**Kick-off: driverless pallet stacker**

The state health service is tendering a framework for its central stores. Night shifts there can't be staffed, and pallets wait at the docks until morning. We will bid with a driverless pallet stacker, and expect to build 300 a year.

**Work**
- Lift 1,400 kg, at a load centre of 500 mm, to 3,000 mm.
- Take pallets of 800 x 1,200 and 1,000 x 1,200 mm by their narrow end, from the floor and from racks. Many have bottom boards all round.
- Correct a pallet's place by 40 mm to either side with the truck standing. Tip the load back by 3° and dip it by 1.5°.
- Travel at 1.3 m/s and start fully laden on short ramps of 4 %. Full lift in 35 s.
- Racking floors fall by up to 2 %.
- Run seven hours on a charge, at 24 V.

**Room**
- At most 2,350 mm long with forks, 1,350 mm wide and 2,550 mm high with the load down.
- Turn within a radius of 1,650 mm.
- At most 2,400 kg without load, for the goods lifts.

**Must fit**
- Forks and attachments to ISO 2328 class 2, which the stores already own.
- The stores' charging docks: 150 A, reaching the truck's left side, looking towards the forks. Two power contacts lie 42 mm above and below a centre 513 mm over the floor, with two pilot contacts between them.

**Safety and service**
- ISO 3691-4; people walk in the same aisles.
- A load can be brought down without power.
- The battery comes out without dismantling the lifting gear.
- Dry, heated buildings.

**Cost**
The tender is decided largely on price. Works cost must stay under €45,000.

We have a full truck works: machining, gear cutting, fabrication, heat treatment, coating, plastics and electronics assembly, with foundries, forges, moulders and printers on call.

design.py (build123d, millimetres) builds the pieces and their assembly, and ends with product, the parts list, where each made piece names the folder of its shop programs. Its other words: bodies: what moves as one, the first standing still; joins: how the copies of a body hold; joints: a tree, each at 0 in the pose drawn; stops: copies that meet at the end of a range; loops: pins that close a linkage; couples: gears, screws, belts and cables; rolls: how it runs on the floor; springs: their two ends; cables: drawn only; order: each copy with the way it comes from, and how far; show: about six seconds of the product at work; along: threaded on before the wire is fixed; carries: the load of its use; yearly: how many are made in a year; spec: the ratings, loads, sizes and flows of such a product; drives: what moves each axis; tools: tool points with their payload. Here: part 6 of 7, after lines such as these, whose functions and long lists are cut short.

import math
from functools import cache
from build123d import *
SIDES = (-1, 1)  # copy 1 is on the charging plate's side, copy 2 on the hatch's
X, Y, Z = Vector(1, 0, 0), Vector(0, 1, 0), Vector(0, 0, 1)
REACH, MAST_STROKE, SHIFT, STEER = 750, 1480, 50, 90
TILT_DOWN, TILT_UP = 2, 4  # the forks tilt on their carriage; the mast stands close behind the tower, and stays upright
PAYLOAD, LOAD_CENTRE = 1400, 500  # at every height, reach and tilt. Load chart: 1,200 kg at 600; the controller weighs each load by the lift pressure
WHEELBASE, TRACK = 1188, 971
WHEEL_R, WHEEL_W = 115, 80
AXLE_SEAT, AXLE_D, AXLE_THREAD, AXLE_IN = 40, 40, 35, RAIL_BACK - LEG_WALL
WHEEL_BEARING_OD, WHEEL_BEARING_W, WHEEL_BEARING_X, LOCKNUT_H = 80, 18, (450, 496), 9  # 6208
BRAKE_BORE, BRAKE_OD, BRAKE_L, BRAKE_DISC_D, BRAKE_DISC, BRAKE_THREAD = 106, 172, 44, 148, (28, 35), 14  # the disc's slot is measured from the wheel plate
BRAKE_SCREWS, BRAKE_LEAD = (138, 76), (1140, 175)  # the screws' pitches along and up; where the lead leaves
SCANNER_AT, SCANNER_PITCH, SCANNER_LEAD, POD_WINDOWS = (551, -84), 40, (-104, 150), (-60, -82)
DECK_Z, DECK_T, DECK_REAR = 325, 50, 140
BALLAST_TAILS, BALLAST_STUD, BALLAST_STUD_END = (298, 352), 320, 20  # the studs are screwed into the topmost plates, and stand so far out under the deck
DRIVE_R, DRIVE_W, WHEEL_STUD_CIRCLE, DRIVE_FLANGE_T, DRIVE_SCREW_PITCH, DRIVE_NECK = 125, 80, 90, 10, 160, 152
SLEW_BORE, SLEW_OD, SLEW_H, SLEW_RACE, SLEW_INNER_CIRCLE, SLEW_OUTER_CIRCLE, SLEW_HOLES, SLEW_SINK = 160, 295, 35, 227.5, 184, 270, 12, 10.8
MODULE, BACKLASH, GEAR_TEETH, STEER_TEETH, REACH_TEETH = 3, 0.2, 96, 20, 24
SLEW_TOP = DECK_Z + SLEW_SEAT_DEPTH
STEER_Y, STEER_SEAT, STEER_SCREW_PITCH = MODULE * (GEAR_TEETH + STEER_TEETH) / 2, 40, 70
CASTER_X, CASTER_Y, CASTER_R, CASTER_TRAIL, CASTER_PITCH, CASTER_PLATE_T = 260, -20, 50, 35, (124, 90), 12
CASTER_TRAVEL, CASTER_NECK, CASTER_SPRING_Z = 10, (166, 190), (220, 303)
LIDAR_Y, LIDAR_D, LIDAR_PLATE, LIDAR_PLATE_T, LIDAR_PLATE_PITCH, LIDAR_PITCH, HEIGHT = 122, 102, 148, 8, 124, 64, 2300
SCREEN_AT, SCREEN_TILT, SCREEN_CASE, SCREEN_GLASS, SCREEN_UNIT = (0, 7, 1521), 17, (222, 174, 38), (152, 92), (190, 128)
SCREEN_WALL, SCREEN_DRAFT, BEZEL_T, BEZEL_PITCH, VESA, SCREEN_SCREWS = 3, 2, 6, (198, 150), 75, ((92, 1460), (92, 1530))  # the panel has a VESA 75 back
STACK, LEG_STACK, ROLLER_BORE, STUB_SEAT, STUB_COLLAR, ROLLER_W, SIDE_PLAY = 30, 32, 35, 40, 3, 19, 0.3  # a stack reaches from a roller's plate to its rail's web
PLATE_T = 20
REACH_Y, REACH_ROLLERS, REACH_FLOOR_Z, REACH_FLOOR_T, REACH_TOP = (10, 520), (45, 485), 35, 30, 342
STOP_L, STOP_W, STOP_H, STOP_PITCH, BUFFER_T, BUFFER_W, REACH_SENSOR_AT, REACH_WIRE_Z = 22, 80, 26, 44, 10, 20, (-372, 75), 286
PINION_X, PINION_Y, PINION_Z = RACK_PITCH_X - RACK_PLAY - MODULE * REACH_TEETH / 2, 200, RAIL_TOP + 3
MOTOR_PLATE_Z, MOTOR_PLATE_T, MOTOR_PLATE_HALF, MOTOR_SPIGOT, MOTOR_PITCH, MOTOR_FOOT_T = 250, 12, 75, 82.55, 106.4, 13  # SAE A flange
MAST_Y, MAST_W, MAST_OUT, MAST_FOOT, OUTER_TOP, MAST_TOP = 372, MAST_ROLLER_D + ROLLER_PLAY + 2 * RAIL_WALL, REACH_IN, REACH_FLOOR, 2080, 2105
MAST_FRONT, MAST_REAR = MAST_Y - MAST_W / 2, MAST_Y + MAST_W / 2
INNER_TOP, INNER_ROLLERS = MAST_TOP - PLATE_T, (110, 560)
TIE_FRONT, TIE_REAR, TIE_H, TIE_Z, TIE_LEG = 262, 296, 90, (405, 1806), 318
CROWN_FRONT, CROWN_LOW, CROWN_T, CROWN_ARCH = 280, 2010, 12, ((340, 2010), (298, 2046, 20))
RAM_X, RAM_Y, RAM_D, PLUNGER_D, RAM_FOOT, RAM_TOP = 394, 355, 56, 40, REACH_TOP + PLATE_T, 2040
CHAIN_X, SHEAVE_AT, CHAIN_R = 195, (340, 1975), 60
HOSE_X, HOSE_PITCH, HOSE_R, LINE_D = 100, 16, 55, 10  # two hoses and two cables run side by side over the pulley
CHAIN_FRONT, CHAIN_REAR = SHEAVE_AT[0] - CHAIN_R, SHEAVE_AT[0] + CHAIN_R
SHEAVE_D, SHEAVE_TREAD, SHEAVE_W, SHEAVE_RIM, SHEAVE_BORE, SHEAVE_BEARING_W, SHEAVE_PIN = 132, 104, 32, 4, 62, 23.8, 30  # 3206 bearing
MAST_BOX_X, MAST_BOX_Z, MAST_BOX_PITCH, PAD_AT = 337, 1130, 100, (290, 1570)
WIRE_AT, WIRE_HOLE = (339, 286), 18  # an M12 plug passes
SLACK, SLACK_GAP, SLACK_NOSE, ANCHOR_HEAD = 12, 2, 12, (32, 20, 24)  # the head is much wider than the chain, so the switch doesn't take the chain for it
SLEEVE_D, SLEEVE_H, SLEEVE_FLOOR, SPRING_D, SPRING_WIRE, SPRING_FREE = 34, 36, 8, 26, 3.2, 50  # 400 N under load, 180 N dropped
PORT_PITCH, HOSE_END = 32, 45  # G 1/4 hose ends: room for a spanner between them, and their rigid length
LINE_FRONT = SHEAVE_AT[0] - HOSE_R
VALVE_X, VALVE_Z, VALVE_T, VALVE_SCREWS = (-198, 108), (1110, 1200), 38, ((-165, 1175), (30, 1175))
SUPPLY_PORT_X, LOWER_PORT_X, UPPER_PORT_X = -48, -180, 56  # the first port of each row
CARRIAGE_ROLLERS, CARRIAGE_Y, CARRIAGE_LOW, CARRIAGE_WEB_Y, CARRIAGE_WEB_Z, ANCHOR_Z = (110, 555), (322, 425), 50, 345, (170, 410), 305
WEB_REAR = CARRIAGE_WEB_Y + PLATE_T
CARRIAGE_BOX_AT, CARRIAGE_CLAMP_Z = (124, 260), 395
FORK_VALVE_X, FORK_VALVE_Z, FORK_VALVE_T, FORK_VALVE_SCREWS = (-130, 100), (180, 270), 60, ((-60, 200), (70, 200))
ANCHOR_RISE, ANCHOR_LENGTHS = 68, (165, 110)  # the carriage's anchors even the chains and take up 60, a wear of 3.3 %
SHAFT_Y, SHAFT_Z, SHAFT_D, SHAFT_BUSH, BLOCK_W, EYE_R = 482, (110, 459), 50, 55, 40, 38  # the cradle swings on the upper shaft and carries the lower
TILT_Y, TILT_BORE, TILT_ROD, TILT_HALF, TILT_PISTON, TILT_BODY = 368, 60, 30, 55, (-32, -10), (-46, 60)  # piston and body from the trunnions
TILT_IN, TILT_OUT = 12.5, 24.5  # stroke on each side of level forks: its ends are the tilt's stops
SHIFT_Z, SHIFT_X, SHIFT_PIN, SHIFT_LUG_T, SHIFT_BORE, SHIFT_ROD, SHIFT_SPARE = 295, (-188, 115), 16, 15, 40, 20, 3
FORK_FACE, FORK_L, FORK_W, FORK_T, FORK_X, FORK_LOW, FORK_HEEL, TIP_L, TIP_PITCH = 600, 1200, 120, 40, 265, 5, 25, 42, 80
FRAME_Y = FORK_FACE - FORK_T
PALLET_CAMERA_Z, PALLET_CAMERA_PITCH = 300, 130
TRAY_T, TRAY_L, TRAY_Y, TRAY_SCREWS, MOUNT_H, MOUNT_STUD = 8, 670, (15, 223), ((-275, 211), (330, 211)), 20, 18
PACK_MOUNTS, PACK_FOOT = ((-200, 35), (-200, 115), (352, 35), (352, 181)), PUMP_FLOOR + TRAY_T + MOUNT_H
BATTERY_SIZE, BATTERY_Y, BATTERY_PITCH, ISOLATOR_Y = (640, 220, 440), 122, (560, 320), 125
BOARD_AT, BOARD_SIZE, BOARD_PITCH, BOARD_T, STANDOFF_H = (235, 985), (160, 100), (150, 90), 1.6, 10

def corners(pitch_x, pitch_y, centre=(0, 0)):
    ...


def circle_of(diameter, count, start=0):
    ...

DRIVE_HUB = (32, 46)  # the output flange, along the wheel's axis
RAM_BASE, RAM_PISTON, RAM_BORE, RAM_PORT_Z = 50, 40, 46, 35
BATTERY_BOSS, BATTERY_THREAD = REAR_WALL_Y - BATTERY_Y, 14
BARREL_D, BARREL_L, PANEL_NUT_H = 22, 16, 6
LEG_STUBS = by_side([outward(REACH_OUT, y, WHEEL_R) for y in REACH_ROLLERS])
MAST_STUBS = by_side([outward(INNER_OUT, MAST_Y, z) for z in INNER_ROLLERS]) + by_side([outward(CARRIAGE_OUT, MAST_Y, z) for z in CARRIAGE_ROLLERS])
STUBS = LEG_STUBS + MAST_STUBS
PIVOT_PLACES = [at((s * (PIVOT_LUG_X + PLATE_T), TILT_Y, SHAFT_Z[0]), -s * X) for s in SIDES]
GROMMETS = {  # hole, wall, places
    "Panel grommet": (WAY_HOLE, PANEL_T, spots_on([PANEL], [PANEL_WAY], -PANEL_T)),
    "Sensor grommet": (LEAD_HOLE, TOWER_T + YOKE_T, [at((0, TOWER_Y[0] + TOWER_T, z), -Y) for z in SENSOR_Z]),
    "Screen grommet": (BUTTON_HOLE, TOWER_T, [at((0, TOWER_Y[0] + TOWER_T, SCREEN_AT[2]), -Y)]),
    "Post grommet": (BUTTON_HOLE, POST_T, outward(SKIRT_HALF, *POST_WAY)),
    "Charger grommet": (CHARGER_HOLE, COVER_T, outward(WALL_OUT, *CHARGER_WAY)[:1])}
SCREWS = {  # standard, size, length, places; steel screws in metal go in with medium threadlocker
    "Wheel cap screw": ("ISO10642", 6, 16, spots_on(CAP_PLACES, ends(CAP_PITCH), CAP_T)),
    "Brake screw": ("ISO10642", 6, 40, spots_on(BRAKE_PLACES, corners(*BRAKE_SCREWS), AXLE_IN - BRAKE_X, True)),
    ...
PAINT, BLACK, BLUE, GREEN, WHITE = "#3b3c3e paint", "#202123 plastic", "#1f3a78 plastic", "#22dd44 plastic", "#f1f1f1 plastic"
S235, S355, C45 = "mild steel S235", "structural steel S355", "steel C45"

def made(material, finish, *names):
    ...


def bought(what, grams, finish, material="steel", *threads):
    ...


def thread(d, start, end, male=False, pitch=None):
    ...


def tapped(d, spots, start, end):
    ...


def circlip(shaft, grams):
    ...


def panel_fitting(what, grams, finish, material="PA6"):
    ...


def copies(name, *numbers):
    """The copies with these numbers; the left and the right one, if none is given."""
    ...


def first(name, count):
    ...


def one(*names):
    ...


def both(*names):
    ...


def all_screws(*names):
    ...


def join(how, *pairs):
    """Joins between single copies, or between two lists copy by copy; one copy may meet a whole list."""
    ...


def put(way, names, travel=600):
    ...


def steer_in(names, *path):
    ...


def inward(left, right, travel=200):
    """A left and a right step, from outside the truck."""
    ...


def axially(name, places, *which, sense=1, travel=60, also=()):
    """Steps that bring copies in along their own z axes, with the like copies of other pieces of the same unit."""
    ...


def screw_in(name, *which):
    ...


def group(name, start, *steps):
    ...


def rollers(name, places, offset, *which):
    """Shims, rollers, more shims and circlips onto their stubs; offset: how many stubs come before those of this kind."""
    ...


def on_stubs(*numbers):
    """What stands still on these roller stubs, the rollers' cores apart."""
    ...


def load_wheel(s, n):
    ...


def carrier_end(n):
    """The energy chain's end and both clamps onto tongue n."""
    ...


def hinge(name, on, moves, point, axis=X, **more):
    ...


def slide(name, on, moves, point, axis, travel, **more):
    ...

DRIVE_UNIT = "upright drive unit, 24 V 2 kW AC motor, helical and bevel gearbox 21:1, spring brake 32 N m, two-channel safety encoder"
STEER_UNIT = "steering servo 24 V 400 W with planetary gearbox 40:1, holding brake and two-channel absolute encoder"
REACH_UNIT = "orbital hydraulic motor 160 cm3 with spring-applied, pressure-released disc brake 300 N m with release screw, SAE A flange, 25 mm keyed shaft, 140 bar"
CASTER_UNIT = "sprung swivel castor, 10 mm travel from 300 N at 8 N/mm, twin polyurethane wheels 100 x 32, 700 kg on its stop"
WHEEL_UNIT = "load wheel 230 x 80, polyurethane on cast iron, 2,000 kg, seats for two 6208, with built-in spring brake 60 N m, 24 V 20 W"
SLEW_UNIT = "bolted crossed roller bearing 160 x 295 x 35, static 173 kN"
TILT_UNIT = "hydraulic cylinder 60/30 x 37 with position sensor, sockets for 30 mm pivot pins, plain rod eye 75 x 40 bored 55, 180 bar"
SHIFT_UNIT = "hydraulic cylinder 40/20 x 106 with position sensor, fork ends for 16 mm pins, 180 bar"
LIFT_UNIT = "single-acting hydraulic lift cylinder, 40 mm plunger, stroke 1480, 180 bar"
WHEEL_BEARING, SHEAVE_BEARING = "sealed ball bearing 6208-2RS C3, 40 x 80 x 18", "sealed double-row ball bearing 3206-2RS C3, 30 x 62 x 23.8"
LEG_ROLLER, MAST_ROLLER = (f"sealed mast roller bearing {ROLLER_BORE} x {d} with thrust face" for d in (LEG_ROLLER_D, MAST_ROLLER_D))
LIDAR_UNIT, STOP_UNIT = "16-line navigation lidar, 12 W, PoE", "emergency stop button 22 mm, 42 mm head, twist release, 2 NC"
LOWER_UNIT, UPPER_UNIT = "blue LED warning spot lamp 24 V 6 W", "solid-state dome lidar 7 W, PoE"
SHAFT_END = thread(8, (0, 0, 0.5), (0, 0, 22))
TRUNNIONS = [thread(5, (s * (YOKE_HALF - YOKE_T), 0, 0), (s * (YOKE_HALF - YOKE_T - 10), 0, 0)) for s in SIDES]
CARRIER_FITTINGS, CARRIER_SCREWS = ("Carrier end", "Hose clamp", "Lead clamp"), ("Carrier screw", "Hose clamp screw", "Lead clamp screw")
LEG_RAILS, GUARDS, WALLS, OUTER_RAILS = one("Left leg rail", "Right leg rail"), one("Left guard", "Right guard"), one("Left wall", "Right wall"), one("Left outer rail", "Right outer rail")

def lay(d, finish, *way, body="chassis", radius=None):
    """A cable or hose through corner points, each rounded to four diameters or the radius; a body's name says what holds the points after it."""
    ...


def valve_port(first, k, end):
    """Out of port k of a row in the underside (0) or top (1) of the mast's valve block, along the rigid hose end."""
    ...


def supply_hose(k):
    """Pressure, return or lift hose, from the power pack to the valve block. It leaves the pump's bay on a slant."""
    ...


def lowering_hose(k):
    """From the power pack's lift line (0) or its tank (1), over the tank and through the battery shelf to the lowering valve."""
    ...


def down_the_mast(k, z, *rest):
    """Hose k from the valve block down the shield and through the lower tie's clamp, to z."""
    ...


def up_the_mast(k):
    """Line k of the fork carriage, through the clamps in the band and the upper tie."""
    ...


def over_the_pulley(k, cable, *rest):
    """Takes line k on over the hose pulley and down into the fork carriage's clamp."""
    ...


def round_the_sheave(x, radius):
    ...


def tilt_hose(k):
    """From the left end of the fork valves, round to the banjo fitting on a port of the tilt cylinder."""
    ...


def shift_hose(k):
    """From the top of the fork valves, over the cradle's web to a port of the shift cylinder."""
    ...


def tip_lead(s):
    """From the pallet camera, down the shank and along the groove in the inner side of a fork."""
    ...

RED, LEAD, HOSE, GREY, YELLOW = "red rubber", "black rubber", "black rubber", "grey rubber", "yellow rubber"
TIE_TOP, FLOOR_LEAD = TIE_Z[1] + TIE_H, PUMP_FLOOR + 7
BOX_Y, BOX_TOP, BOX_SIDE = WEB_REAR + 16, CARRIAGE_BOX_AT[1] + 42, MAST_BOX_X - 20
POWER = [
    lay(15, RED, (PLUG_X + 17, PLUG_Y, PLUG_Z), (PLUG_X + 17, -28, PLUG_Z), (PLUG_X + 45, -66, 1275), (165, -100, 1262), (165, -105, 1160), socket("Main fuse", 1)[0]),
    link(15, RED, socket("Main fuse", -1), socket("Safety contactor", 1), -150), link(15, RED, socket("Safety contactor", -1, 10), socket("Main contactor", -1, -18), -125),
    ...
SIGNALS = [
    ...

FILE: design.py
    over_the_pulley(3, lay(LINE_D, LEAD, (BOX_SIDE, LINE_FRONT, MAST_BOX_Z + 21), (220, LINE_FRONT, MAST_BOX_Z + 21), (up_the_mast(3)[0][0] + 6, LINE_FRONT, VALVE_Z[1] + 20), *up_the_mast(3), body="outer mast"),
                    (CARRIAGE_BOX_AT[0] + 10, BOX_Y, BOX_TOP + 25), (CARRIAGE_BOX_AT[0] + 10, BOX_Y, BOX_TOP)),
    lay(6, LEAD, (CARRIAGE_BOX_AT[0] + 8, BOX_Y + 10, 250), (CARRIAGE_BOX_AT[0] + 8, BOX_Y + 34, 250), (FORK_VALVE_X[1], BOX_Y + 34, 250), body="fork carriage"),
    lay(4, LEAD, (CARRIAGE_BOX_AT[0], BOX_Y + 10, 228), (CARRIAGE_BOX_AT[0], BOX_Y + 34, 228), (CARRIAGE_BOX_AT[0], BOX_Y + 34, 165), (60, BOX_Y + 34, 160), "tilt barrel", (45, BOX_Y + 34, 150), (25, BOX_Y + 34, 135), body="fork carriage"),
    lay(4, LEAD, (CARRIAGE_BOX_AT[0] - 10, BOX_Y + 10, 280), (CARRIAGE_BOX_AT[0] - 10, BOX_Y + 38, 280), (60, BOX_Y + 38, 382), (30, SHAFT_Y - 10, 382), (-40, SHAFT_Y, 350), "shift barrel", (-50, SHAFT_Y, 335),
        (-50, SHAFT_Y, SHIFT_Z + 25), body="fork carriage"),
    *(lay(6, finish, (CARRIAGE_BOX_AT[0] + dx, BOX_Y + 10, 292), (CARRIAGE_BOX_AT[0] + dx, BOX_Y + 38, 292), (CARRIAGE_BOX_AT[0] + dx, BOX_Y + 38, 386), (100 + dx, 505, 386), (70, 513, 350 - dx), "fork frame",
          (40, 514, 335 - dx), (4 - dx / 2, 516, PALLET_CAMERA_Z), (4 - dx / 2, FRAME_Y, PALLET_CAMERA_Z), body="fork carriage") for dx, finish in ((0, "blue rubber"), (14, YELLOW))),
    *(tip_lead(s) for s in SIDES),
    lay(1.2, "steel", *((REACH_SENSOR_AT[0], REACH_SENSOR_AT[1] + dy, REACH_WIRE_Z) for dy in (40, 50)), "outer mast", *((REACH_SENSOR_AT[0], MAST_FRONT - dy, REACH_WIRE_Z) for dy in (40, 18))),
    lay(1.2, "steel", (-WIRE_AT[0], WIRE_AT[1], MAST_BOX_Z + 40), (-WIRE_AT[0], WIRE_AT[1], TIE_Z[1]), "inner mast", (-WIRE_AT[0], WIRE_AT[1], CROWN_LOW - 20), (-WIRE_AT[0], WIRE_AT[1], CROWN_LOW), body="outer mast")]
HOSES = [
    *(supply_hose(k) for k in range(3)), *(lowering_hose(k) for k in (0, 1)),
    *(down_the_mast(k, z, (s * 250, LINE_FRONT, z), (s * 325, 294, 388), (s * (RAM_X - 11), RAM_Y - 44, RAM_FOOT + RAM_PORT_Z)) for k, s, z in ((0, -1, 350), (1, 1, 328))),
    *(down_the_mast(k, z, (60, LINE_FRONT, z), *((x, PINION_Y + s * PORT_PITCH / 2, MOTOR_PLATE_Z + 67) for x in (220, PINION_X - 44))) for k, s, z in ((2, 1, 344), (3, -1, 360))),
    *(over_the_pulley(k, lay(LINE_D, HOSE, *valve_port(UPPER_PORT_X, k, 1), *up_the_mast(k), body="outer mast"),
                      *((FORK_VALVE_X[1] - 48 + k * PORT_PITCH, WEB_REAR + 18, FORK_VALVE_Z[1] + step) for step in (HOSE_END + 15, 0))) for k in (0, 1)),
    *(hose(k) for hose in (tilt_hose, shift_hose) for k in (0, 1)),
    *({"d": 16, "finish": "blackened steel", "through": [[f"chain anchor {n}", [s * CHAIN_X, CHAIN_FRONT, TIE_TOP + SLACK + ANCHOR_HEAD[2]], [0, 0, 1]], *round_the_sheave(s * CHAIN_X, CHAIN_R),
                                                         ["fork carriage", [s * CHAIN_X, CHAIN_REAR, ANCHOR_Z + PLATE_T + ANCHOR_RISE + ANCHOR_HEAD[2]], [0, 0, -1]]]} for n, s in enumerate(SIDES, 1))]

product = {
    "name": "Driverless reach stacker, 1,400 kg",
    "yearly": 300,
    "pieces": {
        **made(S355, PAINT, "Floor beam", "Left leg rail", "Right leg rail", "Leg tube", "Leg stiffener", "Wheel plate", "Skirt beam", "Deck post", "Deck", "Reach floor", "Reach side", "Motor post",
               "Motor plate", "Pivot lug", "Tilt beam", "Cradle arm", "Cradle web", "Wheel axle", "Left outer rail", "Right outer rail", "Mast tie", "Mast band", "Ram bracket", "Inner rail", "Inner tie", "Switch vane", "Crown plate",
               "Sheave hanger", "Carriage side", "Carriage web", "Anchor shelf", "Barrel lug", "Rod lug", "Fork frame", "Fork bar", "Shift block", "Fork hook", "Crown rib", "Roller stub", "Reach stop",
               "Bumper stay", "Bumper tube", "Low vane"),
        **made(S235, PAINT, "Left guard", "Right guard", "Leg end plate", "Wheel hood", "Hood cheek", "Side ledge", "Apron", "Left wall", "Right wall", "Rear wall", "Pump shelf", "Battery shelf",
               "Top plate", "Console ledge", "Ballast plate", "Wheel cap", "Ram strap", "Crown band", "Tower foot", "Tower column", "Tower back", "Head floor", "Head shell", "Head lid", "Head back",
               "Lidar plate", "Sensor yoke", "Screen bracket", "Shell bracket", "Left cover", "Right cover", "Hatch", "Bumper tab", "Left pod", "Right pod", "Upper ballast plate", "Top ballast plate",
               "Guard floor", "Guard band", "Guard tab", "Hose shield", "Pack cover", "Battery cover", "Pack tray", "Carrier tongue", "Carrier arm", "Strip backing"),
        **made(C45, "blackened steel", "Bearing spacer", "Sheave spacer", "Pivot pin", "Shift pin", "Short sheave pin", "Long sheave pin", "Sheave", "Steering gear",
               "Steering pinion", "Reach pinion", "Rack", "Anchor sleeve"),
        **made("spring steel", "blackened spring steel", "Anchor spring"),
        **made(S235, "#e8c21a paint", "Plunger sleeve"),
        **made("aluminium 5052-H32", "#e8c21a paint", "Valve plate"),
        **made(S235, "zinc steel", "Pinion washer"),
        **made(C45, "chrome", "Shift shaft", "Cradle shaft"),
        **made("alloy steel 42CrMo4", PAINT, "Fork"),
        **made("ABS", WHITE, "Front shell"),
        **made("ABS", "#3b3c3e plastic", "Fascia", "Console", "Charger box"),
        **made("ABS", BLACK, "Screen case", "Screen bezel", "Screen foot"),
        **made("acetal (POM)", BLACK, "Hose pulley", "Cable clamp", "Battery slide", "Strap pad", "Slot plug"),
        **made("rubber NR", "black rubber", "Reach buffer"),
        **made("acetal (POM)", GREEN, "Insulator"),
        **made("copper", "copper", "Power strip", "Pilot strip", "Contact post"),
        **made("aluminium 5052-H32", "aluminium", "Electrical panel", "Loop clamp", "Mast clamp", "Hose clamp", "Lead clamp"),
        **made("FR4", "green plastic", "Valve board"),
        **{name: {"bought": f"{standard} {'M' * (standard != 'TAPPING')}{size}x{length}", "finish": "blackened steel"} for name, (standard, size, length, _) in SCREWS.items()},
        "Strip screw": {"bought": "ISO10642 M5x16", "finish": "brass"}, "Strip stud": {"bought": "ISO10642 M6x35", "finish": "brass"},
        "Ballast stud": {"bought": f"ROD M16x{BALLAST_STUD}"}, "Ballast nut": {"bought": "ISO4032 M16"}, "Anchor nut": {"bought": "ISO4032 M16", "finish": "blackened steel"}, "Jam nut": {"bought": "ISO4035 M16", "finish": "blackened steel"},
        "Stud nut": {"bought": "ISO4032 M6", "finish": "brass"}, "Power lug": bought("tubular cable lug 35 mm2, M6", 14, "tin-plated steel", "copper"), "Pilot lug": bought("ring terminal 1.5 mm2, M6", 3, "tin-plated steel", "copper"),
        "Roller circlip": circlip(ROLLER_BORE, 4), "Sheave circlip": circlip(SHEAVE_PIN, 3), "Shaft circlip": circlip(SHAFT_D, 10), "Shift circlip": circlip(SHIFT_PIN, 1),
        **{name: bought(f"rubber grommet for a {hole:g} mm hole in a {wall} mm wall", round(hole * (wall + 6) / 100), "black rubber", "rubber EPDM") for name, (hole, wall, _) in GROMMETS.items()},
        "Cable saddle": bought("cable tie saddle with M4 insert", 3, BLACK, "PA6", thread(4, (0, 0, 0), (0, 0, 7))),
        "Tube plug": bought("ribbed rubber buffer plug for 22 mm tube, head 30 x 22", 20, "black rubber", "rubber EPDM"),
        "Roller shim": bought("shim washers DIN 988 35 x 45, a pack 1 thick", 5, "steel"), "Rack pin": bought("slotted spring pin ISO 8752 8 x 40", 9, "blackened spring steel", "spring steel"),
        "Locknut": bought("self-locking bearing nut KMK 7, M35 x 1.5", 75, "steel", "steel", thread(AXLE_THREAD, (0, 0, 0), (0, 0, LOCKNUT_H), pitch=1.5)),
        "Cradle bush": bought("wrapped PTFE-lined bush 50 x 55 x 20", 62, "tin-plated steel"), "Cradle shim": bought("shim washers DIN 988 50 x 62, a pack 2 thick", 16, "steel"),
        **{name: bought("wrapped PTFE-lined bush 50 x 55 x 40, friction 0.12 at most", 125, "tin-plated steel") for name in ("Shift bush", "Tilt bush")},
        "Load wheel": bought(WHEEL_UNIT, 11400, BLACK, "cast iron"), "Wheel brake": bought(WHEEL_UNIT, 3900, "zinc steel", "steel", *tapped(6, corners(*BRAKE_SCREWS), 0, BRAKE_THREAD)),
        "Wheel bearing inner": bought(WHEEL_BEARING, 170, "steel"), "Wheel bearing outer": bought(WHEEL_BEARING, 200, "steel"),
        "Sheave bearing inner": bought(SHEAVE_BEARING, 130, "steel"), "Sheave bearing outer": bought(SHEAVE_BEARING, 160, "steel"),
        "Leg roller core": bought(LEG_ROLLER, 160, "steel"), "Leg roller": bought(LEG_ROLLER, 2150, "steel"),
        "Mast roller core": bought(MAST_ROLLER, 160, "steel"), "Mast roller": bought(MAST_ROLLER, 510, "steel"),
        "Slewing ring outer": bought(SLEW_UNIT, 6000, "steel"),
        "Slewing ring inner": bought(SLEW_UNIT, 5400, "steel", "steel", *tapped(10, circle_of(SLEW_INNER_CIRCLE, SLEW_HOLES), 0, SLEW_H)),
        "Drive gearbox": bought(DRIVE_UNIT, 28000, "black paint", "cast iron"), "Drive motor": bought(DRIVE_UNIT, 23000, "aluminium", "aluminium"),
        "Drive brake": bought(DRIVE_UNIT, 5000, "zinc steel"), "Drive encoder": bought(DRIVE_UNIT, 200, BLACK, "aluminium"),
        "Drive shaft": bought(DRIVE_UNIT, 2200, "steel", "steel", *tapped(12, circle_of(WHEEL_STUD_CIRCLE, 5), *DRIVE_HUB)),
        "Drive wheel": bought("drive wheel 250 x 80, polyurethane on cast iron, five holes", 9500, BLACK, "cast iron"),
        "Steering motor": bought(STEER_UNIT, 5000, "black paint"), "Steering shaft": bought(STEER_UNIT, 350, "steel", "steel", SHAFT_END),
        "Reach motor": bought(REACH_UNIT, 8500, "black paint", "cast iron"), "Reach shaft": bought(REACH_UNIT, 550, "steel", "steel", SHAFT_END),
        "Caster housing": bought(CASTER_UNIT, 4200, "black paint"), "Caster plunger": bought(CASTER_UNIT, 900, "steel"), "Caster spring": bought(CASTER_UNIT, 200, "#c0281e paint", "spring steel"),
        "Caster swivel": bought(CASTER_UNIT, 2000, "black paint"), "Caster wheels": bought(CASTER_UNIT, 2200, BLACK, "cast iron"),
        "Tilt barrel": bought(TILT_UNIT, 3300, "black paint"), "Tilt rod": bought(TILT_UNIT, 1500, "chrome"),
        "Shift barrel": bought(SHIFT_UNIT, 1900, "black paint"), "Shift rod": bought(SHIFT_UNIT, 800, "chrome"),
        "Lift barrel": bought(LIFT_UNIT, 12000, PAINT, "steel", thread(12, (0, 0, 0), (0, 0, 20)), thread(16, (0, -RAM_D / 2, RAM_PORT_Z), (0, 16 - RAM_D / 2, RAM_PORT_Z), pitch=1.5)),
        "Lift plunger": bought(LIFT_UNIT, 16500, "chrome", "steel", thread(12, (0, 0, INNER_TOP - RAM_FOOT), (0, 0, INNER_TOP - RAM_FOOT - 26))),
        "Burst valve": bought("hose-burst valve M16 x 1.5, size 25 L/min, set to close at 15 L/min", 90, "zinc steel", "steel", thread(16, (0, 0, 0), (0, 0, -12), True, 1.5)),
        "Valve block": bought("hydraulic manifold, 4/3 cartridge solenoid valve 24 V 30 W with motor spool and 140 bar shock valves, G 1/4 ports, 180 bar", 3800, "aluminium", "aluminium"),
        "Fork valves": bought("hydraulic manifold, two 4/3 cartridge solenoid valves 24 V 30 W with load-holding valves, G 1/4 ports, 180 bar", 4900, "aluminium", "aluminium"),
        "Power pack": bought("hydraulic power pack 24 V 3 kW, gear pump 8 L/min, 9 L tank, filter, 180 bar relief, check, lift and proportional lowering valves, pressure sensor", 36000, "black paint", "steel",
                             *tapped(8, PACK_MOUNTS, PACK_FOOT, PACK_FOOT + MOUNT_STUD + 2)),
        "Lowering valve": bought("needle valve with knob, tight when shut, G 1/4, 350 bar", 550, "zinc steel"),
        "Carrier end": bought("end link of an energy chain 66 x 40 outside, 50 x 31 inside, R100, with 22 links of 50 and a shelf between its two layers", 30, BLACK, "PA6-GF30"),
        "Rubber mount": bought("anti-vibration mount 30 x 20, M8 stud and M8 socket", 45, "black rubber", "rubber NR", thread(8, (0, 0, 0), (0, 0, -MOUNT_STUD), True), thread(8, (0, 0, MOUNT_H), (0, 0, MOUNT_H - 9))),
        **{name: bought(f"leaf chain anchor bolt M16 x {length} for BL534, clevis head {ANCHOR_HEAD[0]} wide with a flush pin", 100 + round(1.6 * length), "blackened steel", "steel", thread(16, (0, 0, 0), (0, 0, -length), True))
           for name, length in zip(("Chain anchor", "Carriage anchor"), ANCHOR_LENGTHS)},
        "Fork latch": bought("index plunger M12, 8 mm pin", 60, BLACK, "steel", thread(12, (0, 0, 0), (0, 0, -20), True)),
        "Battery": bought("lithium iron phosphate battery 24 V 400 Ah in a steel case with lifting lugs, socket and isolator; its protection board lets a flat battery charge", 110000, "black paint", "steel",
                          *(thread(8, (x, BATTERY_BOSS, z), (x, BATTERY_BOSS - BATTERY_THREAD, z)) for x, z in corners(*BATTERY_PITCH, (0, BATTERY_SIZE[2] / 2)))),
        "Battery plug": bought("two-pole battery plug 350 A, keyed for 24 V, with pilot pins for CAN", 320, "#c0281e plastic", "PC"),
        "Traction controller": bought("AC motor controller 24 V 300 A with safe torque off, precharge and CAN", 1700, BLACK, "aluminium"),
        "Pump controller": bought("pump motor controller 24 V 250 A with enable input and CAN", 1700, BLACK, "aluminium"),
        "Steering driver": bought("servo driver 24 V 60 A with safe torque off, brake output and CAN", 650, BLACK, "aluminium"),
        **{name: bought("contactor 24 V 500 A with mirror contact", 850, BLACK, "PA6") for name in ("Main contactor", "Safety contactor")},
        "Charge contactor": bought("contactor 24 V 200 A with auxiliary contact", 650, BLACK, "PA6"), "Charge fuse": bought("fuse 200 A in a covered holder", 150, BLACK, "PA6"),
        "Main fuse": bought("fuse 300 A in a covered holder", 160, BLACK, "PA6"), "Branch fuses": bought("fuses 63 A and 20 A in a covered two-way holder", 140, BLACK, "PA6"),
        "Converter": bought("isolated DC converter 24 V to 24 V 480 W with remote on/off input and fused outputs", 750, "aluminium", "aluminium"),
        "Safety controller": bought("two-channel safety controller 24 V 5 W with speed and position monitoring and a 2 A brake output", 450, "#e8c21a plastic", "PC"),
        "Safety relay": bought("two-channel safety relay 24 V 2 W, four force-guided paths of 8 A at 24 V DC, with feedback contact", 300, "#e8c21a plastic", "PC"),
        "Output module": bought("I/O controller for the CAN bus 24 V 1 W, with twelve protected 2 A outputs and four inputs", 280, BLACK, "PC"),
        "Computer": bought("fanless industrial computer 24 V 40 W with CAN and Ethernet", 1800, "aluminium", "aluminium"),
        "Network switch": bought("Ethernet switch with Wi-Fi client 24 V 10 W, twelve ports, eight of them PoE (IEEE 802.3at) from its own step-up, 120 W in all", 600, "aluminium", "aluminium"),
        "Standoff": bought("hexagon standoff M3 x 10, male and female", 2, "brass", "brass", thread(3, (0, 0, 0), (0, 0, -6), True), thread(3, (0, 0, STANDOFF_H), (0, 0, STANDOFF_H - 7))),
        "Wire sensor": bought("two-channel draw-wire sensor 3 m, 24 V", 350, BLACK, "aluminium"), "Mast box": bought("junction box with M12 and M23 sockets, 24 V", 250, BLACK, "aluminium"),
        "Top box": bought("junction box with four M12 sockets, 24 V", 120, BLACK, "aluminium"),
        "Carriage box": bought("junction box with M12 sockets and an Ethernet feed-through, 24 V", 140, BLACK, "aluminium"), "Mast switch": bought("inductive safety switch 24 V, sensing 8 mm from its side", 90, BLACK, "PBT"),
        "Top switch": bought("inductive limit switch 24 V, sensing 8 mm", 120, BLACK, "PBT"), "Slack switch": bought("inductive limit switch 24 V with a 12 mm nose, sensing 4 mm", 130, BLACK, "PBT"),
        "Low lidar": bought("solid-state obstacle lidar 6 W, PoE", 400, BLACK, "aluminium"),
        "Pallet camera": bought("3D pallet camera 8 W, PoE", 300, BLACK, "aluminium"), "Tip sensor": bought("fork tip with photoelectric sensor and two-channel contact switch, 24 V", 600, PAINT, "aluminium"),
        "Scanner": bought("safety laser scanner 24 V 4 W, 270 degrees", 300, BLACK, "aluminium", *tapped(4, [(0, s * SCANNER_PITCH / 2) for s in SIDES], 0, -12)),
        "Front strip": bought("self-adhesive safety contact strip 30 x 30, two-channel, 1.2 m, switches within 4 mm, overtravel 17 mm", 700, "black rubber", "rubber EPDM"), "Side strip": bought("safety contact strip, two-channel, 1 m", 450, "black rubber", "rubber EPDM"),
        "Lidar base": bought(LIDAR_UNIT, 350, "aluminium", "aluminium", *tapped(5, corners(LIDAR_PITCH, LIDAR_PITCH)[::3], 0, 12)),
        "Lidar window": bought(LIDAR_UNIT, 400, "#14234d plastic", "PC"), "Lidar cap": bought(LIDAR_UNIT, 120, "aluminium", "aluminium"),
        "Lower sensor": bought(LOWER_UNIT, 200, BLACK, "aluminium", *TRUNNIONS), "Lower dome": bought(LOWER_UNIT, 20, BLUE, "PC"),
        "Upper sensor": bought(UPPER_UNIT, 240, BLACK, "aluminium", *TRUNNIONS), "Upper dome": bought(UPPER_UNIT, 30, BLUE, "PC"),
        "Touch panel": bought("7 inch touch panel 8 W, PoE", 700, "#44589a plastic", "glass", *tapped(4, corners(VESA, VESA), SCREEN_WALL - SCREEN_CASE[2], SCREEN_WALL - SCREEN_CASE[2] + 8)),
        "Status lamp": bought("green LED status lamp 24 V 1 W", 25, GREEN, "PC"), "Light bar": bought("green LED light bar 24 V 6 W", 160, GREEN, "PC"),
        "Stop button": panel_fitting(STOP_UNIT, 45, BLACK), "Stop head": bought(STOP_UNIT, 14, "#d42020 plastic", "PA6"),
        "Stop legend": bought("yellow legend ring for a 22 mm stop button", 3, "#e8a81a plastic", "PC"),
        "Console button": panel_fitting("metal push button 22 mm, 24 V 3 A", 45, "stainless steel", "stainless steel"),
        "Key switch": panel_fitting("key switch 22 mm, off and on, 24 V 3 A", 60, "stainless steel", "stainless steel"),
        "Side lamp": panel_fitting("green LED pilot lamp 22 mm, 24 V 0.5 W", 20, GREEN, "PC"), "Dome lamp": panel_fitting("LED dome indicator lamp 76 mm, 24 V 3 W", 70, WHITE, "PC"),
        "Speaker": panel_fitting("voice alarm speaker 88 mm, 24 V 5 W", 150, "#3b3c3e plastic"), "Tower camera": panel_fitting("panel camera 22 mm, 2 W, PoE", 50, BLACK, "aluminium"),
        "Service port": panel_fitting("capped panel socket 22 mm for USB, Ethernet or the hand controller", 25, BLACK),
        "Panel nut": bought("panel nut M22 x 1.5", 4, BLACK, "PA6", thread(BARREL_D, (0, 0, -PANEL_NUT_H), (0, 0, 0), pitch=1.5))},
    "bodies": {
        "chassis": one("Floor beam"),
        "steering": one("Slewing ring inner", "Steering gear", "Drive gearbox", "Drive motor", "Drive brake", "Drive encoder") + all_screws("Gear screw", "Gearbox screw"),
        "drive wheel": one("Drive shaft", "Drive wheel") + all_screws("Wheel screw"),
        "steering pinion": one("Steering shaft", "Steering pinion", "Pinion washer", "Pinion screw"),
        **{f"caster {part} {n}": copies(f"Caster {part}", n) for part in ("plunger", "swivel") for n in (1, 2)},
        **{f"caster wheels {n}": copies("Caster wheels", n) for n in (1, 2)},
        **{f"load wheel {n}": copies("Load wheel", n) + copies("Wheel bearing outer", 2 * n - 1, 2 * n) for n in (1, 2)},
        "reach pinion": one("Reach shaft", "Reach pinion") + ["Pinion washer-2", "Pinion screw-2"],
        **{f"leg roller {n}": copies("Leg roller", n) for n in range(1, 5)},
        "outer mast": OUTER_RAILS + one("Reach floor", "Motor plate", "Reach motor", "Mast band", "Hose shield", "Valve block", "Mast box", "Top box", "Top switch", "Loop clamp", "Carrier arm")
        + ["Wire sensor-2", "Scanner-3", "Carrier tongue-2", *(f"{name}-2" for name in CARRIER_FITTINGS), *(copy for name in CARRIER_SCREWS for copy in copies(name, 3, 4))]
        + both("Reach side", "Motor post", "Mast tie", "Ram bracket", "Lift barrel", "Burst valve", "Anchor spring", "Slack switch", "Mast switch", "Loop clamp screw") + on_stubs(1, 2, 3, 4)
        + first("Leg roller core", 4) + first("Ram strap", 4) + first("Strap pad", 4) + first("Mast clamp", 3) + first("Mast clamp screw", 6)
        + all_screws("Reach motor screw", "Lane scanner screw", "Valve block screw", "Ram foot screw", "Strap screw", "Pad screw", "Mast sensor screw"),
        **{f"chain anchor {n}": [f"{name}-{n}" for name in ("Chain anchor", "Anchor sleeve", "Anchor nut", "Jam nut")] for n in (1, 2)},
        "inner mast": one("Inner tie", "Crown plate", "Crown band", "Crown rib", "Short sheave pin", "Long sheave pin") + both("Inner rail", "Switch vane", "Low vane", "Lift plunger", "Ram head screw", "Sheave bearing inner", "Sheave circlip")
        + first("Sheave hanger", 6) + first("Sheave spacer", 4) + on_stubs(5, 6, 7, 8) + first("Mast roller core", 4),
        **{f"mast roller {n}": copies("Mast roller", n) for n in range(1, 9)},
        **{f"sheave {n}": copies("Sheave", n) + copies("Sheave bearing outer", n) for n in (1, 2)},
        "hose pulley": one("Hose pulley"),
        "fork carriage": one("Carriage web", "Tilt beam", "Carriage box", "Fork valves", "Shift shaft") + both("Carriage side", "Anchor shelf", "Carriage anchor", "Pivot lug", "Pivot pin", "Cradle shim")
        + [copy for name in ("Shaft circlip", "Anchor nut", "Jam nut") for copy in copies(name, 3, 4)] + ["Mast clamp-4"] + copies("Mast clamp screw", 7, 8) + on_stubs(9, 10, 11, 12)
        + copies("Mast roller core", 5, 6, 7, 8) + all_screws("Carriage box screw", "Fork valve screw", "Pivot screw"),
        "cradle": one("Cradle web", "Cradle shaft", "Barrel lug", "Shift pin", "Shift circlip") + both("Cradle arm", "Cradle bush", "Shaft circlip"),
        "tilt barrel": one("Tilt barrel"), "tilt rod": one("Tilt rod", "Tilt bush"), "shift barrel": one("Shift barrel"), "shift rod": one("Shift rod"),
        "fork frame": one("Fork frame", "Rod lug", "Pallet camera") + ["Shift pin-2", "Shift circlip-2"] + both("Fork bar", "Fork", "Fork latch", "Tip sensor")
        + first("Shift block", 4) + first("Shift bush", 4) + first("Fork hook", 4) + all_screws("Tip screw", "Pallet camera screw")},
    "joins": [
        *join("weld", ("Floor beam-1", LEG_RAILS), (LEG_RAILS, both("Leg tube")), (LEG_RAILS, both("Leg stiffener")), (LEG_RAILS, both("Wheel plate")), (GUARDS, both("Leg tube")), (GUARDS, both("Leg stiffener")),
              (GUARDS, both("Leg end plate")), (GUARDS, both("Side ledge")), (both("Wheel plate"), both("Wheel hood")), (both("Wheel hood"), both("Hood cheek")), ("Floor beam-1", both("Deck post")),
              (LEG_RAILS, both("Deck post")), ("Skirt beam-1", both("Deck post")), ("Deck-1", both("Deck post")), ("Skirt beam-1", "Apron-1"), (GUARDS, WALLS), ("Deck-1", WALLS), ("Rear wall-1", WALLS),
              ("Pump shelf-1", WALLS), ("Battery shelf-1", WALLS), ("Top plate-1", WALLS), ("Rear wall-1", one("Pump shelf", "Battery shelf", "Top plate")), (WALLS, both("Console ledge")),
              ("Reach floor-1", both("Reach side")), (both("Reach side"), OUTER_RAILS), ("Reach floor-1", both("Motor post")), ("Reach side-2", both("Motor post")), ("Motor plate-1", both("Motor post")),
              ("Reach floor-1", OUTER_RAILS), ("Mast tie-1", OUTER_RAILS), ("Mast tie-2", OUTER_RAILS), ("Mast band-1", OUTER_RAILS), (OUTER_RAILS, both("Ram bracket")), (both("Reach side"), both("Ram bracket")), ("Hose shield-1", one("Mast tie", "Mast band")),
              ("Inner tie-1", both("Inner rail")), (both("Switch vane"), both("Inner rail")), ("Crown plate-1", both("Inner rail")), ("Crown plate-1", "Crown band-1"), ("Crown plate-1", first("Sheave hanger", 6)),
              ("Carriage web-1", both("Carriage side")), (both("Anchor shelf"), both("Carriage side")), (both("Anchor shelf"), "Carriage web-1"), ("Tilt beam-1", both("Carriage side", "Pivot lug")),
              ("Cradle web-1", both("Cradle arm")), ("Cradle arm-1", "Barrel lug-1"), (LEG_RAILS, both("Wheel axle")), (both("Wheel plate"), both("Wheel axle")),
              ("Fork frame-1", both("Fork bar")), ("Fork frame-1", "Rod lug-1"), (both("Fork bar"), first("Shift block", 4)), (both("Fork"), first("Fork hook", 4)),
              ("Tower column-1", one("Tower foot", "Head floor")), ("Head shell-1", one("Head floor", "Head lid")), ("Bumper tube-1", both("Bumper tab")), ("Floor beam-1", both("Bumper stay")),
              (both("Low vane"), both("Inner rail")), ("Left wall-1", "Carrier tongue-1"), ("Carrier arm-1", ["Carrier tongue-2", "Left outer rail-1"]), ("Bumper tube-1", "Strip backing-1"),
              ("Crown plate-1", "Crown rib-1"), ("Guard band-1", one("Guard floor") + both("Guard tab")), (both("Reach side") + both("Inner rail") + both("Carriage side"), first("Roller stub", 12))),
        *join("solder", (both("Power strip", "Pilot strip"), first("Strip stud", 4))),
        *join("press", (both("Load wheel"), first("Wheel bearing outer", 4)), (both("Sheave"), both("Sheave bearing outer")),
              ("Rack-1", both("Rack pin")), ("Right leg rail-1", both("Rack pin")), ("Bumper tube-1", both("Tube plug")), (both("Cradle arm"), both("Cradle bush")), (first("Shift block", 4), first("Shift bush", 4)),
              ("Tilt rod-1", "Tilt bush-1"), ("Battery-1", "Battery plug-1")),
        *join("snap", (first("Roller stub", 12), first("Roller circlip", 12)), (both("Shift pin"), both("Shift circlip")),
              (one("Cradle shaft", "Shift shaft"), first("Shaft circlip", 4)), (one("Short sheave pin", "Long sheave pin"), both("Sheave circlip")), ("Electrical panel-1", "Panel grommet-1"),
              ("Tower column-1", both("Sensor grommet") + one("Screen grommet")), (both("Deck post"), both("Post grommet")), ("Left cover-1", "Charger grommet-1")),

        *join("glue", ("Front shell-1", "Fascia-1"), ("Front shell-1", first("Shell bracket", 4)), ("Fascia-1", one("Status lamp", "Light bar")), ("Console-1", "Screen foot-1"),
              ("Strip backing-1", "Front strip-1"), ("Hatch-1", "Valve plate-1"), (both("Side ledge"), both("Side strip")), (both("Deck post", "Reach stop"), first("Reach buffer", 4)))],
    "joints": [
        hinge("steer", "chassis", "steering", (0, 0, SLEW_TOP - SLEW_H / 2), Z, range=[-STEER, STEER]),
        hinge("traction", "steering", "drive wheel", (0, 0, DRIVE_R)),
        hinge("steering pinion", "chassis", "steering pinion", (0, STEER_Y, DECK_Z), Z),
        *(slide(f"caster spring {n}", "chassis", f"caster plunger {n}", (s * CASTER_X, CASTER_Y, CASTER_NECK[1]), Z, (0, CASTER_TRAVEL)) for n, s in enumerate(SIDES, 1)),
        *(hinge(f"caster swivel {n}", f"caster plunger {n}", f"caster swivel {n}", (s * CASTER_X, CASTER_Y, CASTER_NECK[1]), Z) for n, s in enumerate(SIDES, 1)),
        *(hinge(f"caster wheels {n}", f"caster swivel {n}", f"caster wheels {n}", (s * CASTER_X, CASTER_Y + CASTER_TRAIL, CASTER_R)) for n, s in enumerate(SIDES, 1)),
        *(hinge(f"load wheel {n}", "chassis", f"load wheel {n}", (s * TRACK / 2, WHEELBASE, WHEEL_R)) for n, s in enumerate(SIDES, 1)),
        slide("reach", "chassis", "outer mast", (0, sum(REACH_ROLLERS) / 2, WHEEL_R), Y, (0, REACH)),
        hinge("reach pinion", "outer mast", "reach pinion", (PINION_X, PINION_Y, MOTOR_PLATE_Z), Z),
        *(hinge(f"leg roller {n}", "outer mast", f"leg roller {n}", (place * Pos(0, 0, STACK / 2)).position) for n, place in enumerate(LEG_STUBS, 1)),
        slide("lift", "outer mast", "inner mast", (0, MAST_Y, sum(INNER_ROLLERS) / 2), Z, (0, MAST_STROKE)),
        *(slide(f"chain anchor {n}", "outer mast", f"chain anchor {n}", (s * CHAIN_X, CHAIN_FRONT, TIE_Z[1] + TIE_H / 2), Z, (-SLACK, 0), holds_by="load") for n, s in enumerate(SIDES, 1)),
        slide("fork carriage", "inner mast", "fork carriage", (0, MAST_Y, sum(CARRIAGE_ROLLERS) / 2), Z, (0, MAST_STROKE)),
        *(hinge(f"mast roller {n}", "inner mast" if n < 5 else "fork carriage", f"mast roller {n}", (place * Pos(0, 0, STACK / 2)).position) for n, place in enumerate(MAST_STUBS, 1)),
        *(hinge(f"sheave {n}", "inner mast", f"sheave {n}", (s * CHAIN_X, *SHEAVE_AT)) for n, s in enumerate(SIDES, 1)),
        hinge("hose pulley", "inner mast", "hose pulley", (HOSE_X, *SHEAVE_AT)),
        hinge("tilt", "fork carriage", "cradle", (0, SHAFT_Y, SHAFT_Z[1]), range=[-TILT_DOWN, TILT_UP], after={"lift": 50}),  # the tips dip once they are off the floor
        hinge("tilt barrel", "fork carriage", "tilt barrel", (0, TILT_Y, SHAFT_Z[0])),
        slide("tilt rod", "tilt barrel", "tilt rod", (0, TILT_Y, SHAFT_Z[0]), Y, (-TILT_IN, TILT_OUT)),
        slide("shift", "cradle", "fork frame", (0, SHAFT_Y, SHAFT_Z[0]), X, (-SHIFT, SHIFT)),
        hinge("shift barrel", "cradle", "shift barrel", (SHIFT_X[0], SHAFT_Y, SHIFT_Z), Z),
        slide("shift rod", "shift barrel", "shift rod", (sum(SHIFT_X) / 2, SHAFT_Y, SHIFT_Z), X, (-SHIFT, SHIFT))],
    "stops": [
        {"joint": "reach", "at": 0, "between": ["Reach side-1", "Reach buffer-1"]}, {"joint": "reach", "at": REACH, "between": ["Leg roller-2", "Reach buffer-3"]},
        {"joint": "lift", "at": 0, "between": ["Inner rail-1", "Reach floor-1"]}, {"joint": "lift", "at": MAST_STROKE, "between": ["Lift plunger-1", "Lift barrel-1"]},
        {"joint": "shift", "at": -SHIFT, "between": ["Shift block-1", "Cradle arm-1"]}, {"joint": "shift", "at": SHIFT, "between": ["Shift block-2", "Cradle arm-2"]},
        *({"joint": f"chain anchor {n}", "at": end, "between": [f"{name}-{n}", "Mast tie-2"]} for n in (1, 2) for end, name in ((0, "Anchor sleeve"), (-SLACK, "Chain anchor"))),
        *({"joint": f"caster spring {n}", "at": end, "between": [f"Caster plunger-{n}", f"Caster housing-{n}"]} for n in (1, 2) for end in (0, CASTER_TRAVEL))],
    "springs": [{"copy": f"Caster spring-{n}", "from": ["chassis", [s * CASTER_X, CASTER_Y, CASTER_SPRING_Z[1]]], "to": [f"caster plunger {n}", [s * CASTER_X, CASTER_Y, CASTER_SPRING_Z[0]]]}
                for n, s in enumerate(SIDES, 1)]
    + [{"copy": f"Anchor spring-{n}", "from": ["outer mast", [s * CHAIN_X, CHAIN_FRONT, TIE_Z[1]]], "to": [f"chain anchor {n}", [s * CHAIN_X, CHAIN_FRONT, TIE_Z[1] - SLEEVE_H + SLEEVE_FLOOR]]}
       for n, s in enumerate(SIDES, 1)],
    "loops": [{"between": ["tilt rod", "cradle"], "at": [0, SHAFT_Y, SHAFT_Z[0]], "axis": [1, 0, 0]},
              {"between": ["shift rod", "fork frame"], "at": [SHIFT_X[1], SHAFT_Y, SHIFT_Z], "axis": [0, 0, 1]}],
    "couples": [
        {"follows": "steering pinion", "drive": "steer", "ratio": -GEAR_TEETH / STEER_TEETH, "between": ["Steering pinion-1", "Steering gear-1"]},
        {"follows": "reach pinion", "drive": "reach", "ratio": -360 / (math.pi * MODULE * REACH_TEETH), "between": ["Reach pinion-1", "Rack-1"]},
        {"follows": "fork carriage", "drive": "lift", "ratio": 1, "cable": True}],  # the chains double the stroke
    "rolls": {"along": [0, 1, 0], "driven_by": "traction",
              "wheels": [["traction", "Drive wheel-1"], *([f"load wheel {n}", f"Load wheel-{n}"] for n in (1, 2)), *([f"caster wheels {n}", f"Caster wheels-{n}"] for n in (1, 2))]},
    "drives": [
        # The traction motor gives 8 N m rated and 21 at its peak, and the gearbox passes 96 %: the wheel's 3.4 kN start the laden truck on a 5 % slope, which takes 2.9
        {"joint": "traction", "by": ["Drive gearbox-1", "Drive shaft-1"], "rated": 160, "peak": 425, "speed": 690, "brake": True},  # 2 kW at 2,400 rpm through 21:1; with the mast in, its brake's 5.4 kN and the load wheels' 1.0 stop it laden from 1.2 m/s in 390 mm
        {"joint": "steer", "by": ["Steering motor-1", "Steering shaft-1"], "rated": 205, "peak": 500, "speed": 60, "brake": True},  # 1.27 N m through 192:1
        {"joint": "reach", "by": ["Reach motor-1", "Reach shaft-1"], "rated": 6000, "peak": 8000, "speed": 100, "brake": True},  # 216 N m at 100 bar on a 36 mm radius
        {"joint": "tilt", "by": ["Tilt barrel-1", "Tilt rod-1"], "rated": 15700, "peak": 17700, "speed": 2, "brake": True},  # 45 kN at 160 bar, 349 mm under the upper shaft
        {"joint": "lift", "by": ["Lift barrel-1", "Lift plunger-1"], "rated": 40000, "peak": 45000, "speed": 50, "brake": True},  # two 40 mm plungers at 160 bar
        {"joint": "shift", "by": ["Shift barrel-1", "Shift rod-1"], "rated": 15000, "peak": 17000, "speed": 30, "brake": True}],  # the rod side of a 40/20 cylinder at 160 bar
    "tools": [{"on": "Fork-1", "at": [0, FORK_FACE + LOAD_CENTRE, FORK_LOW + FORK_T], "payload_kg": PAYLOAD}],
    "carries": [{"on": both("Fork"), "newtons": 13730}],
    "spec": {"size": [1200, 2095, HEIGHT], "grams": 2100000, "volts": 24, "run_hours": 7},
    # Rails: battery 24 V, by 70 mm2 through the 300 A fuse and two contactors in series (490 A peak) to traction and pump controller, and through a 63 A fuse to the steering driver.
    # The battery is plugged in. From the 300 A fuse a 20 A fuse feeds the converter, which the console's key switch turns on: with the key off nothing draws current and all brakes are on.
    # The converter's 24 V, 20 A feed computer, network switch, output module, safety controller, safety relay and valve board, 380 W at most.
    # Traction motor (120 A, 270 peak; three leads of 35 mm2) and one channel of its encoder: traction controller. Steering motor (50 A peak), its brake and encoder: steering driver. Pump motor (170 A): pump controller.
    # Lift and lowering valve, pressure and reach sensor: valve board. Its harness goes through the energy chain to the mast box (reach valve, height sensor, and by the top box the top switch and, on an input
    # of their own, the two slack switches in series, which stop the lowering), and on over the pulley to the carriage box (tilt and shift valves and sensors. Each coil takes 1.3 A.
    # Safety controller, in: three stop buttons, four console buttons, three contact strips, two corner scanners, the second channels of drive encoder, steering encoder and reach sensor, and by the yellow lead to the
    # mast box the lane scanner, the height sensor's second channel, the two mast switches and the fork tips' contacts. It picks the scanners' fields by speed and steering; they stop the truck before it touches.
    # It allows 0.3 m/s with the forks too low for the lane scanner, and only a creep of 0.15 with the mast up or out or a field muted. Laden, out and up, the truck then stops in 32 mm, and it is held on a 3 % slope.
    # Safety controller, out: torque-off or enable of all three motor controllers, the traction brake's coil, and both channels of the safety relay.
    # The relay's four paths of 8 A feed each contactor's coil (read back by its mirror contact), the load wheels' brakes (1.7 A), and the valve coils' rail on the board (3.8 A), whose processor and sensors stay on.
    # Lidars, cameras and touch panel, 43 W: PoE ports of the network switch; the pallet camera's lead, blue, goes by the energy chain, the pulley and the carriage box.
    # Lamps and speaker, 25 W: output module, on the computer's CAN bus. Service ports: computer.
    # Charging strips, 150 A by 35 mm2: charge contactor and 200 A fuse, to the main fuse's load side. The charger feeds the contactor's coil through the two pilot strips, so the power strips are dead off the dock,
    # and a flat or switched-off truck still charges; the auxiliary contact tells the output module. Away from the dock a service charger or a second battery goes on the battery's plug.
    # Oil: pump to the lift valve and, by the pressure hose, to the mast's valve block and over the pulley to the fork valves; the lift hose parts in the valve block for both cylinders; all returns through the filter to the tank.
    # Without power the mast is first pulled out by hand, if there is room; the reach brake's release screw lies behind the right cover. The lowering valve behind the hatch then opens the lift line to the tank,
    # with the mast in only once the plunger sleeves are on. The load clamps these until the pump lifts it again.
    "cables": POWER + SIGNALS + HOSES,
    "order": [
        # the chassis is welded, then coated
        {"put": one("Floor beam")}, put(Z, LEG_RAILS), put(Z, both("Leg tube")), put(Z, both("Leg stiffener")), put(Z, both("Wheel plate")), *inward(*both("Wheel axle"), 160),
        put(Z, both("Wheel hood")), put(Z, GUARDS), put(Z, both("Deck post")),
        put(-Y, "Skirt beam-1"), put(-Y, both("Leg end plate")), *inward(*both("Hood cheek")), put(Z, both("Side ledge")), put(-Y, both("Bumper stay")), put(Z, "Deck-1"), put(Z, WALLS), put(-Y, "Apron-1"),
        put(-Y, one("Pump shelf", "Battery shelf")), put(Y, "Rear wall-1"), put(Z, "Top plate-1"), put(Z, both("Console ledge")), put(-Y, "Carrier tongue-1"),
        *(put(-s * X, f"Post grommet-{n}", 30) for n, s in enumerate(SIDES, 1)), *carrier_end(1),
        put(-Y, "Lowering valve-1"), *screw_in("Lowering valve screw"), put(-Y, both("Battery slide")), *screw_in("Slide screw"),
        # running gear
        *load_wheel(-1, 1), *load_wheel(1, 2), *screw_in("Brake screw"), *screw_in("Wheel cap screw"),
        put(Z, "Low lidar-1"), put(Y, "Wire sensor-1"), *screw_in("Chassis sensor screw"), put(-Y, "Cable clamp-1"), *screw_in("Clamp screw"),
        put(Y, both("Reach buffer"), 40), *(group(f"stop {n}", f"Reach stop-{n}", put(-Y, f"Reach buffer-{n + 2}", 40)) for n in (1, 2)),
        put(-Z, one("Slewing ring outer", "Slewing ring inner")), *screw_in("Slewing ring screw"), put(-Z, "Steering gear-1"), *screw_in("Gear screw"),
        put(Y, one("Steering motor", "Steering shaft")), *(steer_in(copies("Steering motor screw", 2 * n - 1, 2 * n), 30 * Z, s * 30 * X, 400 * Y) for n, s in enumerate(SIDES, 1)),
        put(Y, "Slot plug-1"), *screw_in("Slot plug screw"),
        group("drive", one("Drive gearbox", "Drive motor", "Drive brake", "Drive encoder", "Drive shaft"), put(-X, "Drive wheel-1", 120), *screw_in("Wheel screw")),
        put(-Z, "@drive", 700), *screw_in("Gearbox screw"),
        put(-Z, "Steering pinion-1"), put(-Z, "Pinion washer-1"), *screw_in("Pinion screw", 1),
        group("gear guard", "Guard floor-1", put(Z, "Guard band-1"), *inward(*both("Guard tab"))), put(-Z, "@gear guard"), *screw_in("Guard screw"),
        *(put(-Z, [f"Caster {part}-{n}" for part in ("housing", "plunger", "spring", "swivel", "wheels")]) for n in (1, 2)), *screw_in("Caster screw"),
        # power pack and battery go in from the mast's side, the way they come out for service
        group("pack", "Power pack-1", put(-Z, first("Rubber mount", 4), 20), put(-Z, "Pack tray-1"), *screw_in("Pack screw")), put(Y, "@pack"), *screw_in("Tray screw"), put(Y, "Pack cover-1"),
        group("battery", "Battery-1", put(Y, "Battery cover-1"), *screw_in("Battery screw")), put(Y, "@battery"), *screw_in("Bay screw"),
        # outer mast on its reach carriage: welded, coated, fitted, and rolled in from the legs' ends
        put(-X, "Rack-1", 100), put(Z, both("Rack pin"), 80), *screw_in("Rack screw"),
        group("outer mast", "Reach floor-1", put(Z, OUTER_RAILS), *inward(*both("Reach side")), put(Z, both("Motor post")), put(Z, "Motor plate-1"), put(Z, "Mast band-1", 900), put(-Y, both("Mast tie")),
              put(-Y, "Hose shield-1"), put(-Y, "Carrier arm-1"), put(-Y, "Carrier tongue-2"), *inward(*both("Ram bracket")), *axially("Roller stub", STUBS, 1, 2, 3, 4), *rollers("Leg roller", LEG_STUBS, 0, 1, 2, 3, 4),
              *(put(Z, [f"Lift barrel-{n}", f"Lift plunger-{n}"], 1800) for n in (1, 2)), *screw_in("Ram foot screw"), put(-Y, both("Burst valve")), *inward(copies("Ram strap", 1, 2), copies("Ram strap", 3, 4)),
              *screw_in("Strap screw"), *(steer_in(copies("Strap pad", 2 * n - 1, 2 * n), 60 * Z, s * 100 * X) for n, s in enumerate(SIDES, 1)), *screw_in("Pad screw"),
              put(-Y, ["Wire sensor-2", "Mast box-1", *both("Mast switch")]), put(Z, one("Top switch") + both("Slack switch")), put(X, "Top box-1"), *screw_in("Mast sensor screw"),
              put(Z, both("Chain anchor")), put(-Z, both("Anchor spring"), 80), put(-Z, both("Anchor sleeve"), 80), put(-Z, both("Anchor nut"), 45), put(-Z, both("Jam nut"), 30), *carrier_end(2),
              put(-Y, "Scanner-3"), *screw_in("Lane scanner screw"),
              put(-Y, one("Valve block", "Loop clamp")), *screw_in("Valve block screw"), *screw_in("Loop clamp screw"), put(Y, first("Mast clamp", 3)), *screw_in("Mast clamp screw", *range(1, 7))),
        put(Y, "@outer mast", 1400), *(put(-s * X, f"@stop {n}", 50) for n, s in enumerate(SIDES, 1)), *screw_in("Stop screw"),
        steer_in("Reach pinion-1", -180 * X, 900 * Y), steer_in(one("Reach motor", "Reach shaft"), 40 * Z, 10 * Y, 80 * Z, -25 * Y, 70 * Z, -600 * Y),
        steer_in(both("Reach motor screw"), 27 * Z, -90 * X, 500 * Y), steer_in("Pinion washer-2", -180 * X, 900 * Y), steer_in("Pinion screw-2", -22 * Z, -180 * X, 900 * Y),
        *(put(-Y, copies("Ballast plate", k, k + 2)) for k in (1, 2)), put(-Y, both("Upper ballast plate")), put(-Y, both("Top ballast plate")), put(-Z, first("Ballast stud", 4)), put(-Z, first("Ballast nut", 4)),
        # inner mast, fork carriage and forks
        group("fork frame", "Fork frame-1", put(-Y, both("Fork bar")), put(-Y, first("Shift block", 4)), put(-Y, "Rod lug-1"), *inward(copies("Shift bush", 1, 3), copies("Shift bush", 2, 4), 50)),
        group("cradle", "Cradle web-1", *inward(*both("Cradle arm")), put(Y, "Barrel lug-1"), *inward(*both("Cradle bush"), 30), put(Y, one("Shift barrel", "Shift rod")), put(Z, "Shift pin-1", 50), put(-Z, "Shift circlip-1", 8)),
        group("tilt cylinder", one("Tilt barrel", "Tilt rod"), put(X, "Tilt bush-1", 50)),
        group("fork carriage", "Carriage web-1", *inward(*both("Carriage side")), put(Y, both("Anchor shelf")), put(Y, "Tilt beam-1"), put(Y, both("Pivot lug")), *axially("Roller stub", STUBS, 9, 10, 11, 12),
              *rollers("Mast roller", MAST_STUBS, 4, 5, 6, 7, 8), put(Y, "@tilt cylinder"), *axially("Pivot pin", PIVOT_PLACES, sense=-1, travel=50), *screw_in("Pivot screw"),
              put(Y, ["Carriage box-1", "Fork valves-1", "Mast clamp-4"]), *screw_in("Carriage box screw"), *screw_in("Fork valve screw"), *screw_in("Mast clamp screw", 7, 8),
              put(Z, copies("Jam nut", 3, 4)), put(Z, both("Carriage anchor")), put(-Z, copies("Anchor nut", 3, 4), 30), put(Y, "@cradle"), put(Y, both("Cradle shim"), 100), put(Y, "@fork frame"),
              put(X, one("Cradle shaft", "Shift shaft")), *inward(copies("Shaft circlip", 1, 3), copies("Shaft circlip", 2, 4), 12), steer_in("Shift pin-2", 105 * Z, -70 * Y, 400 * Z), put(-Z, "Shift circlip-2", 8)),
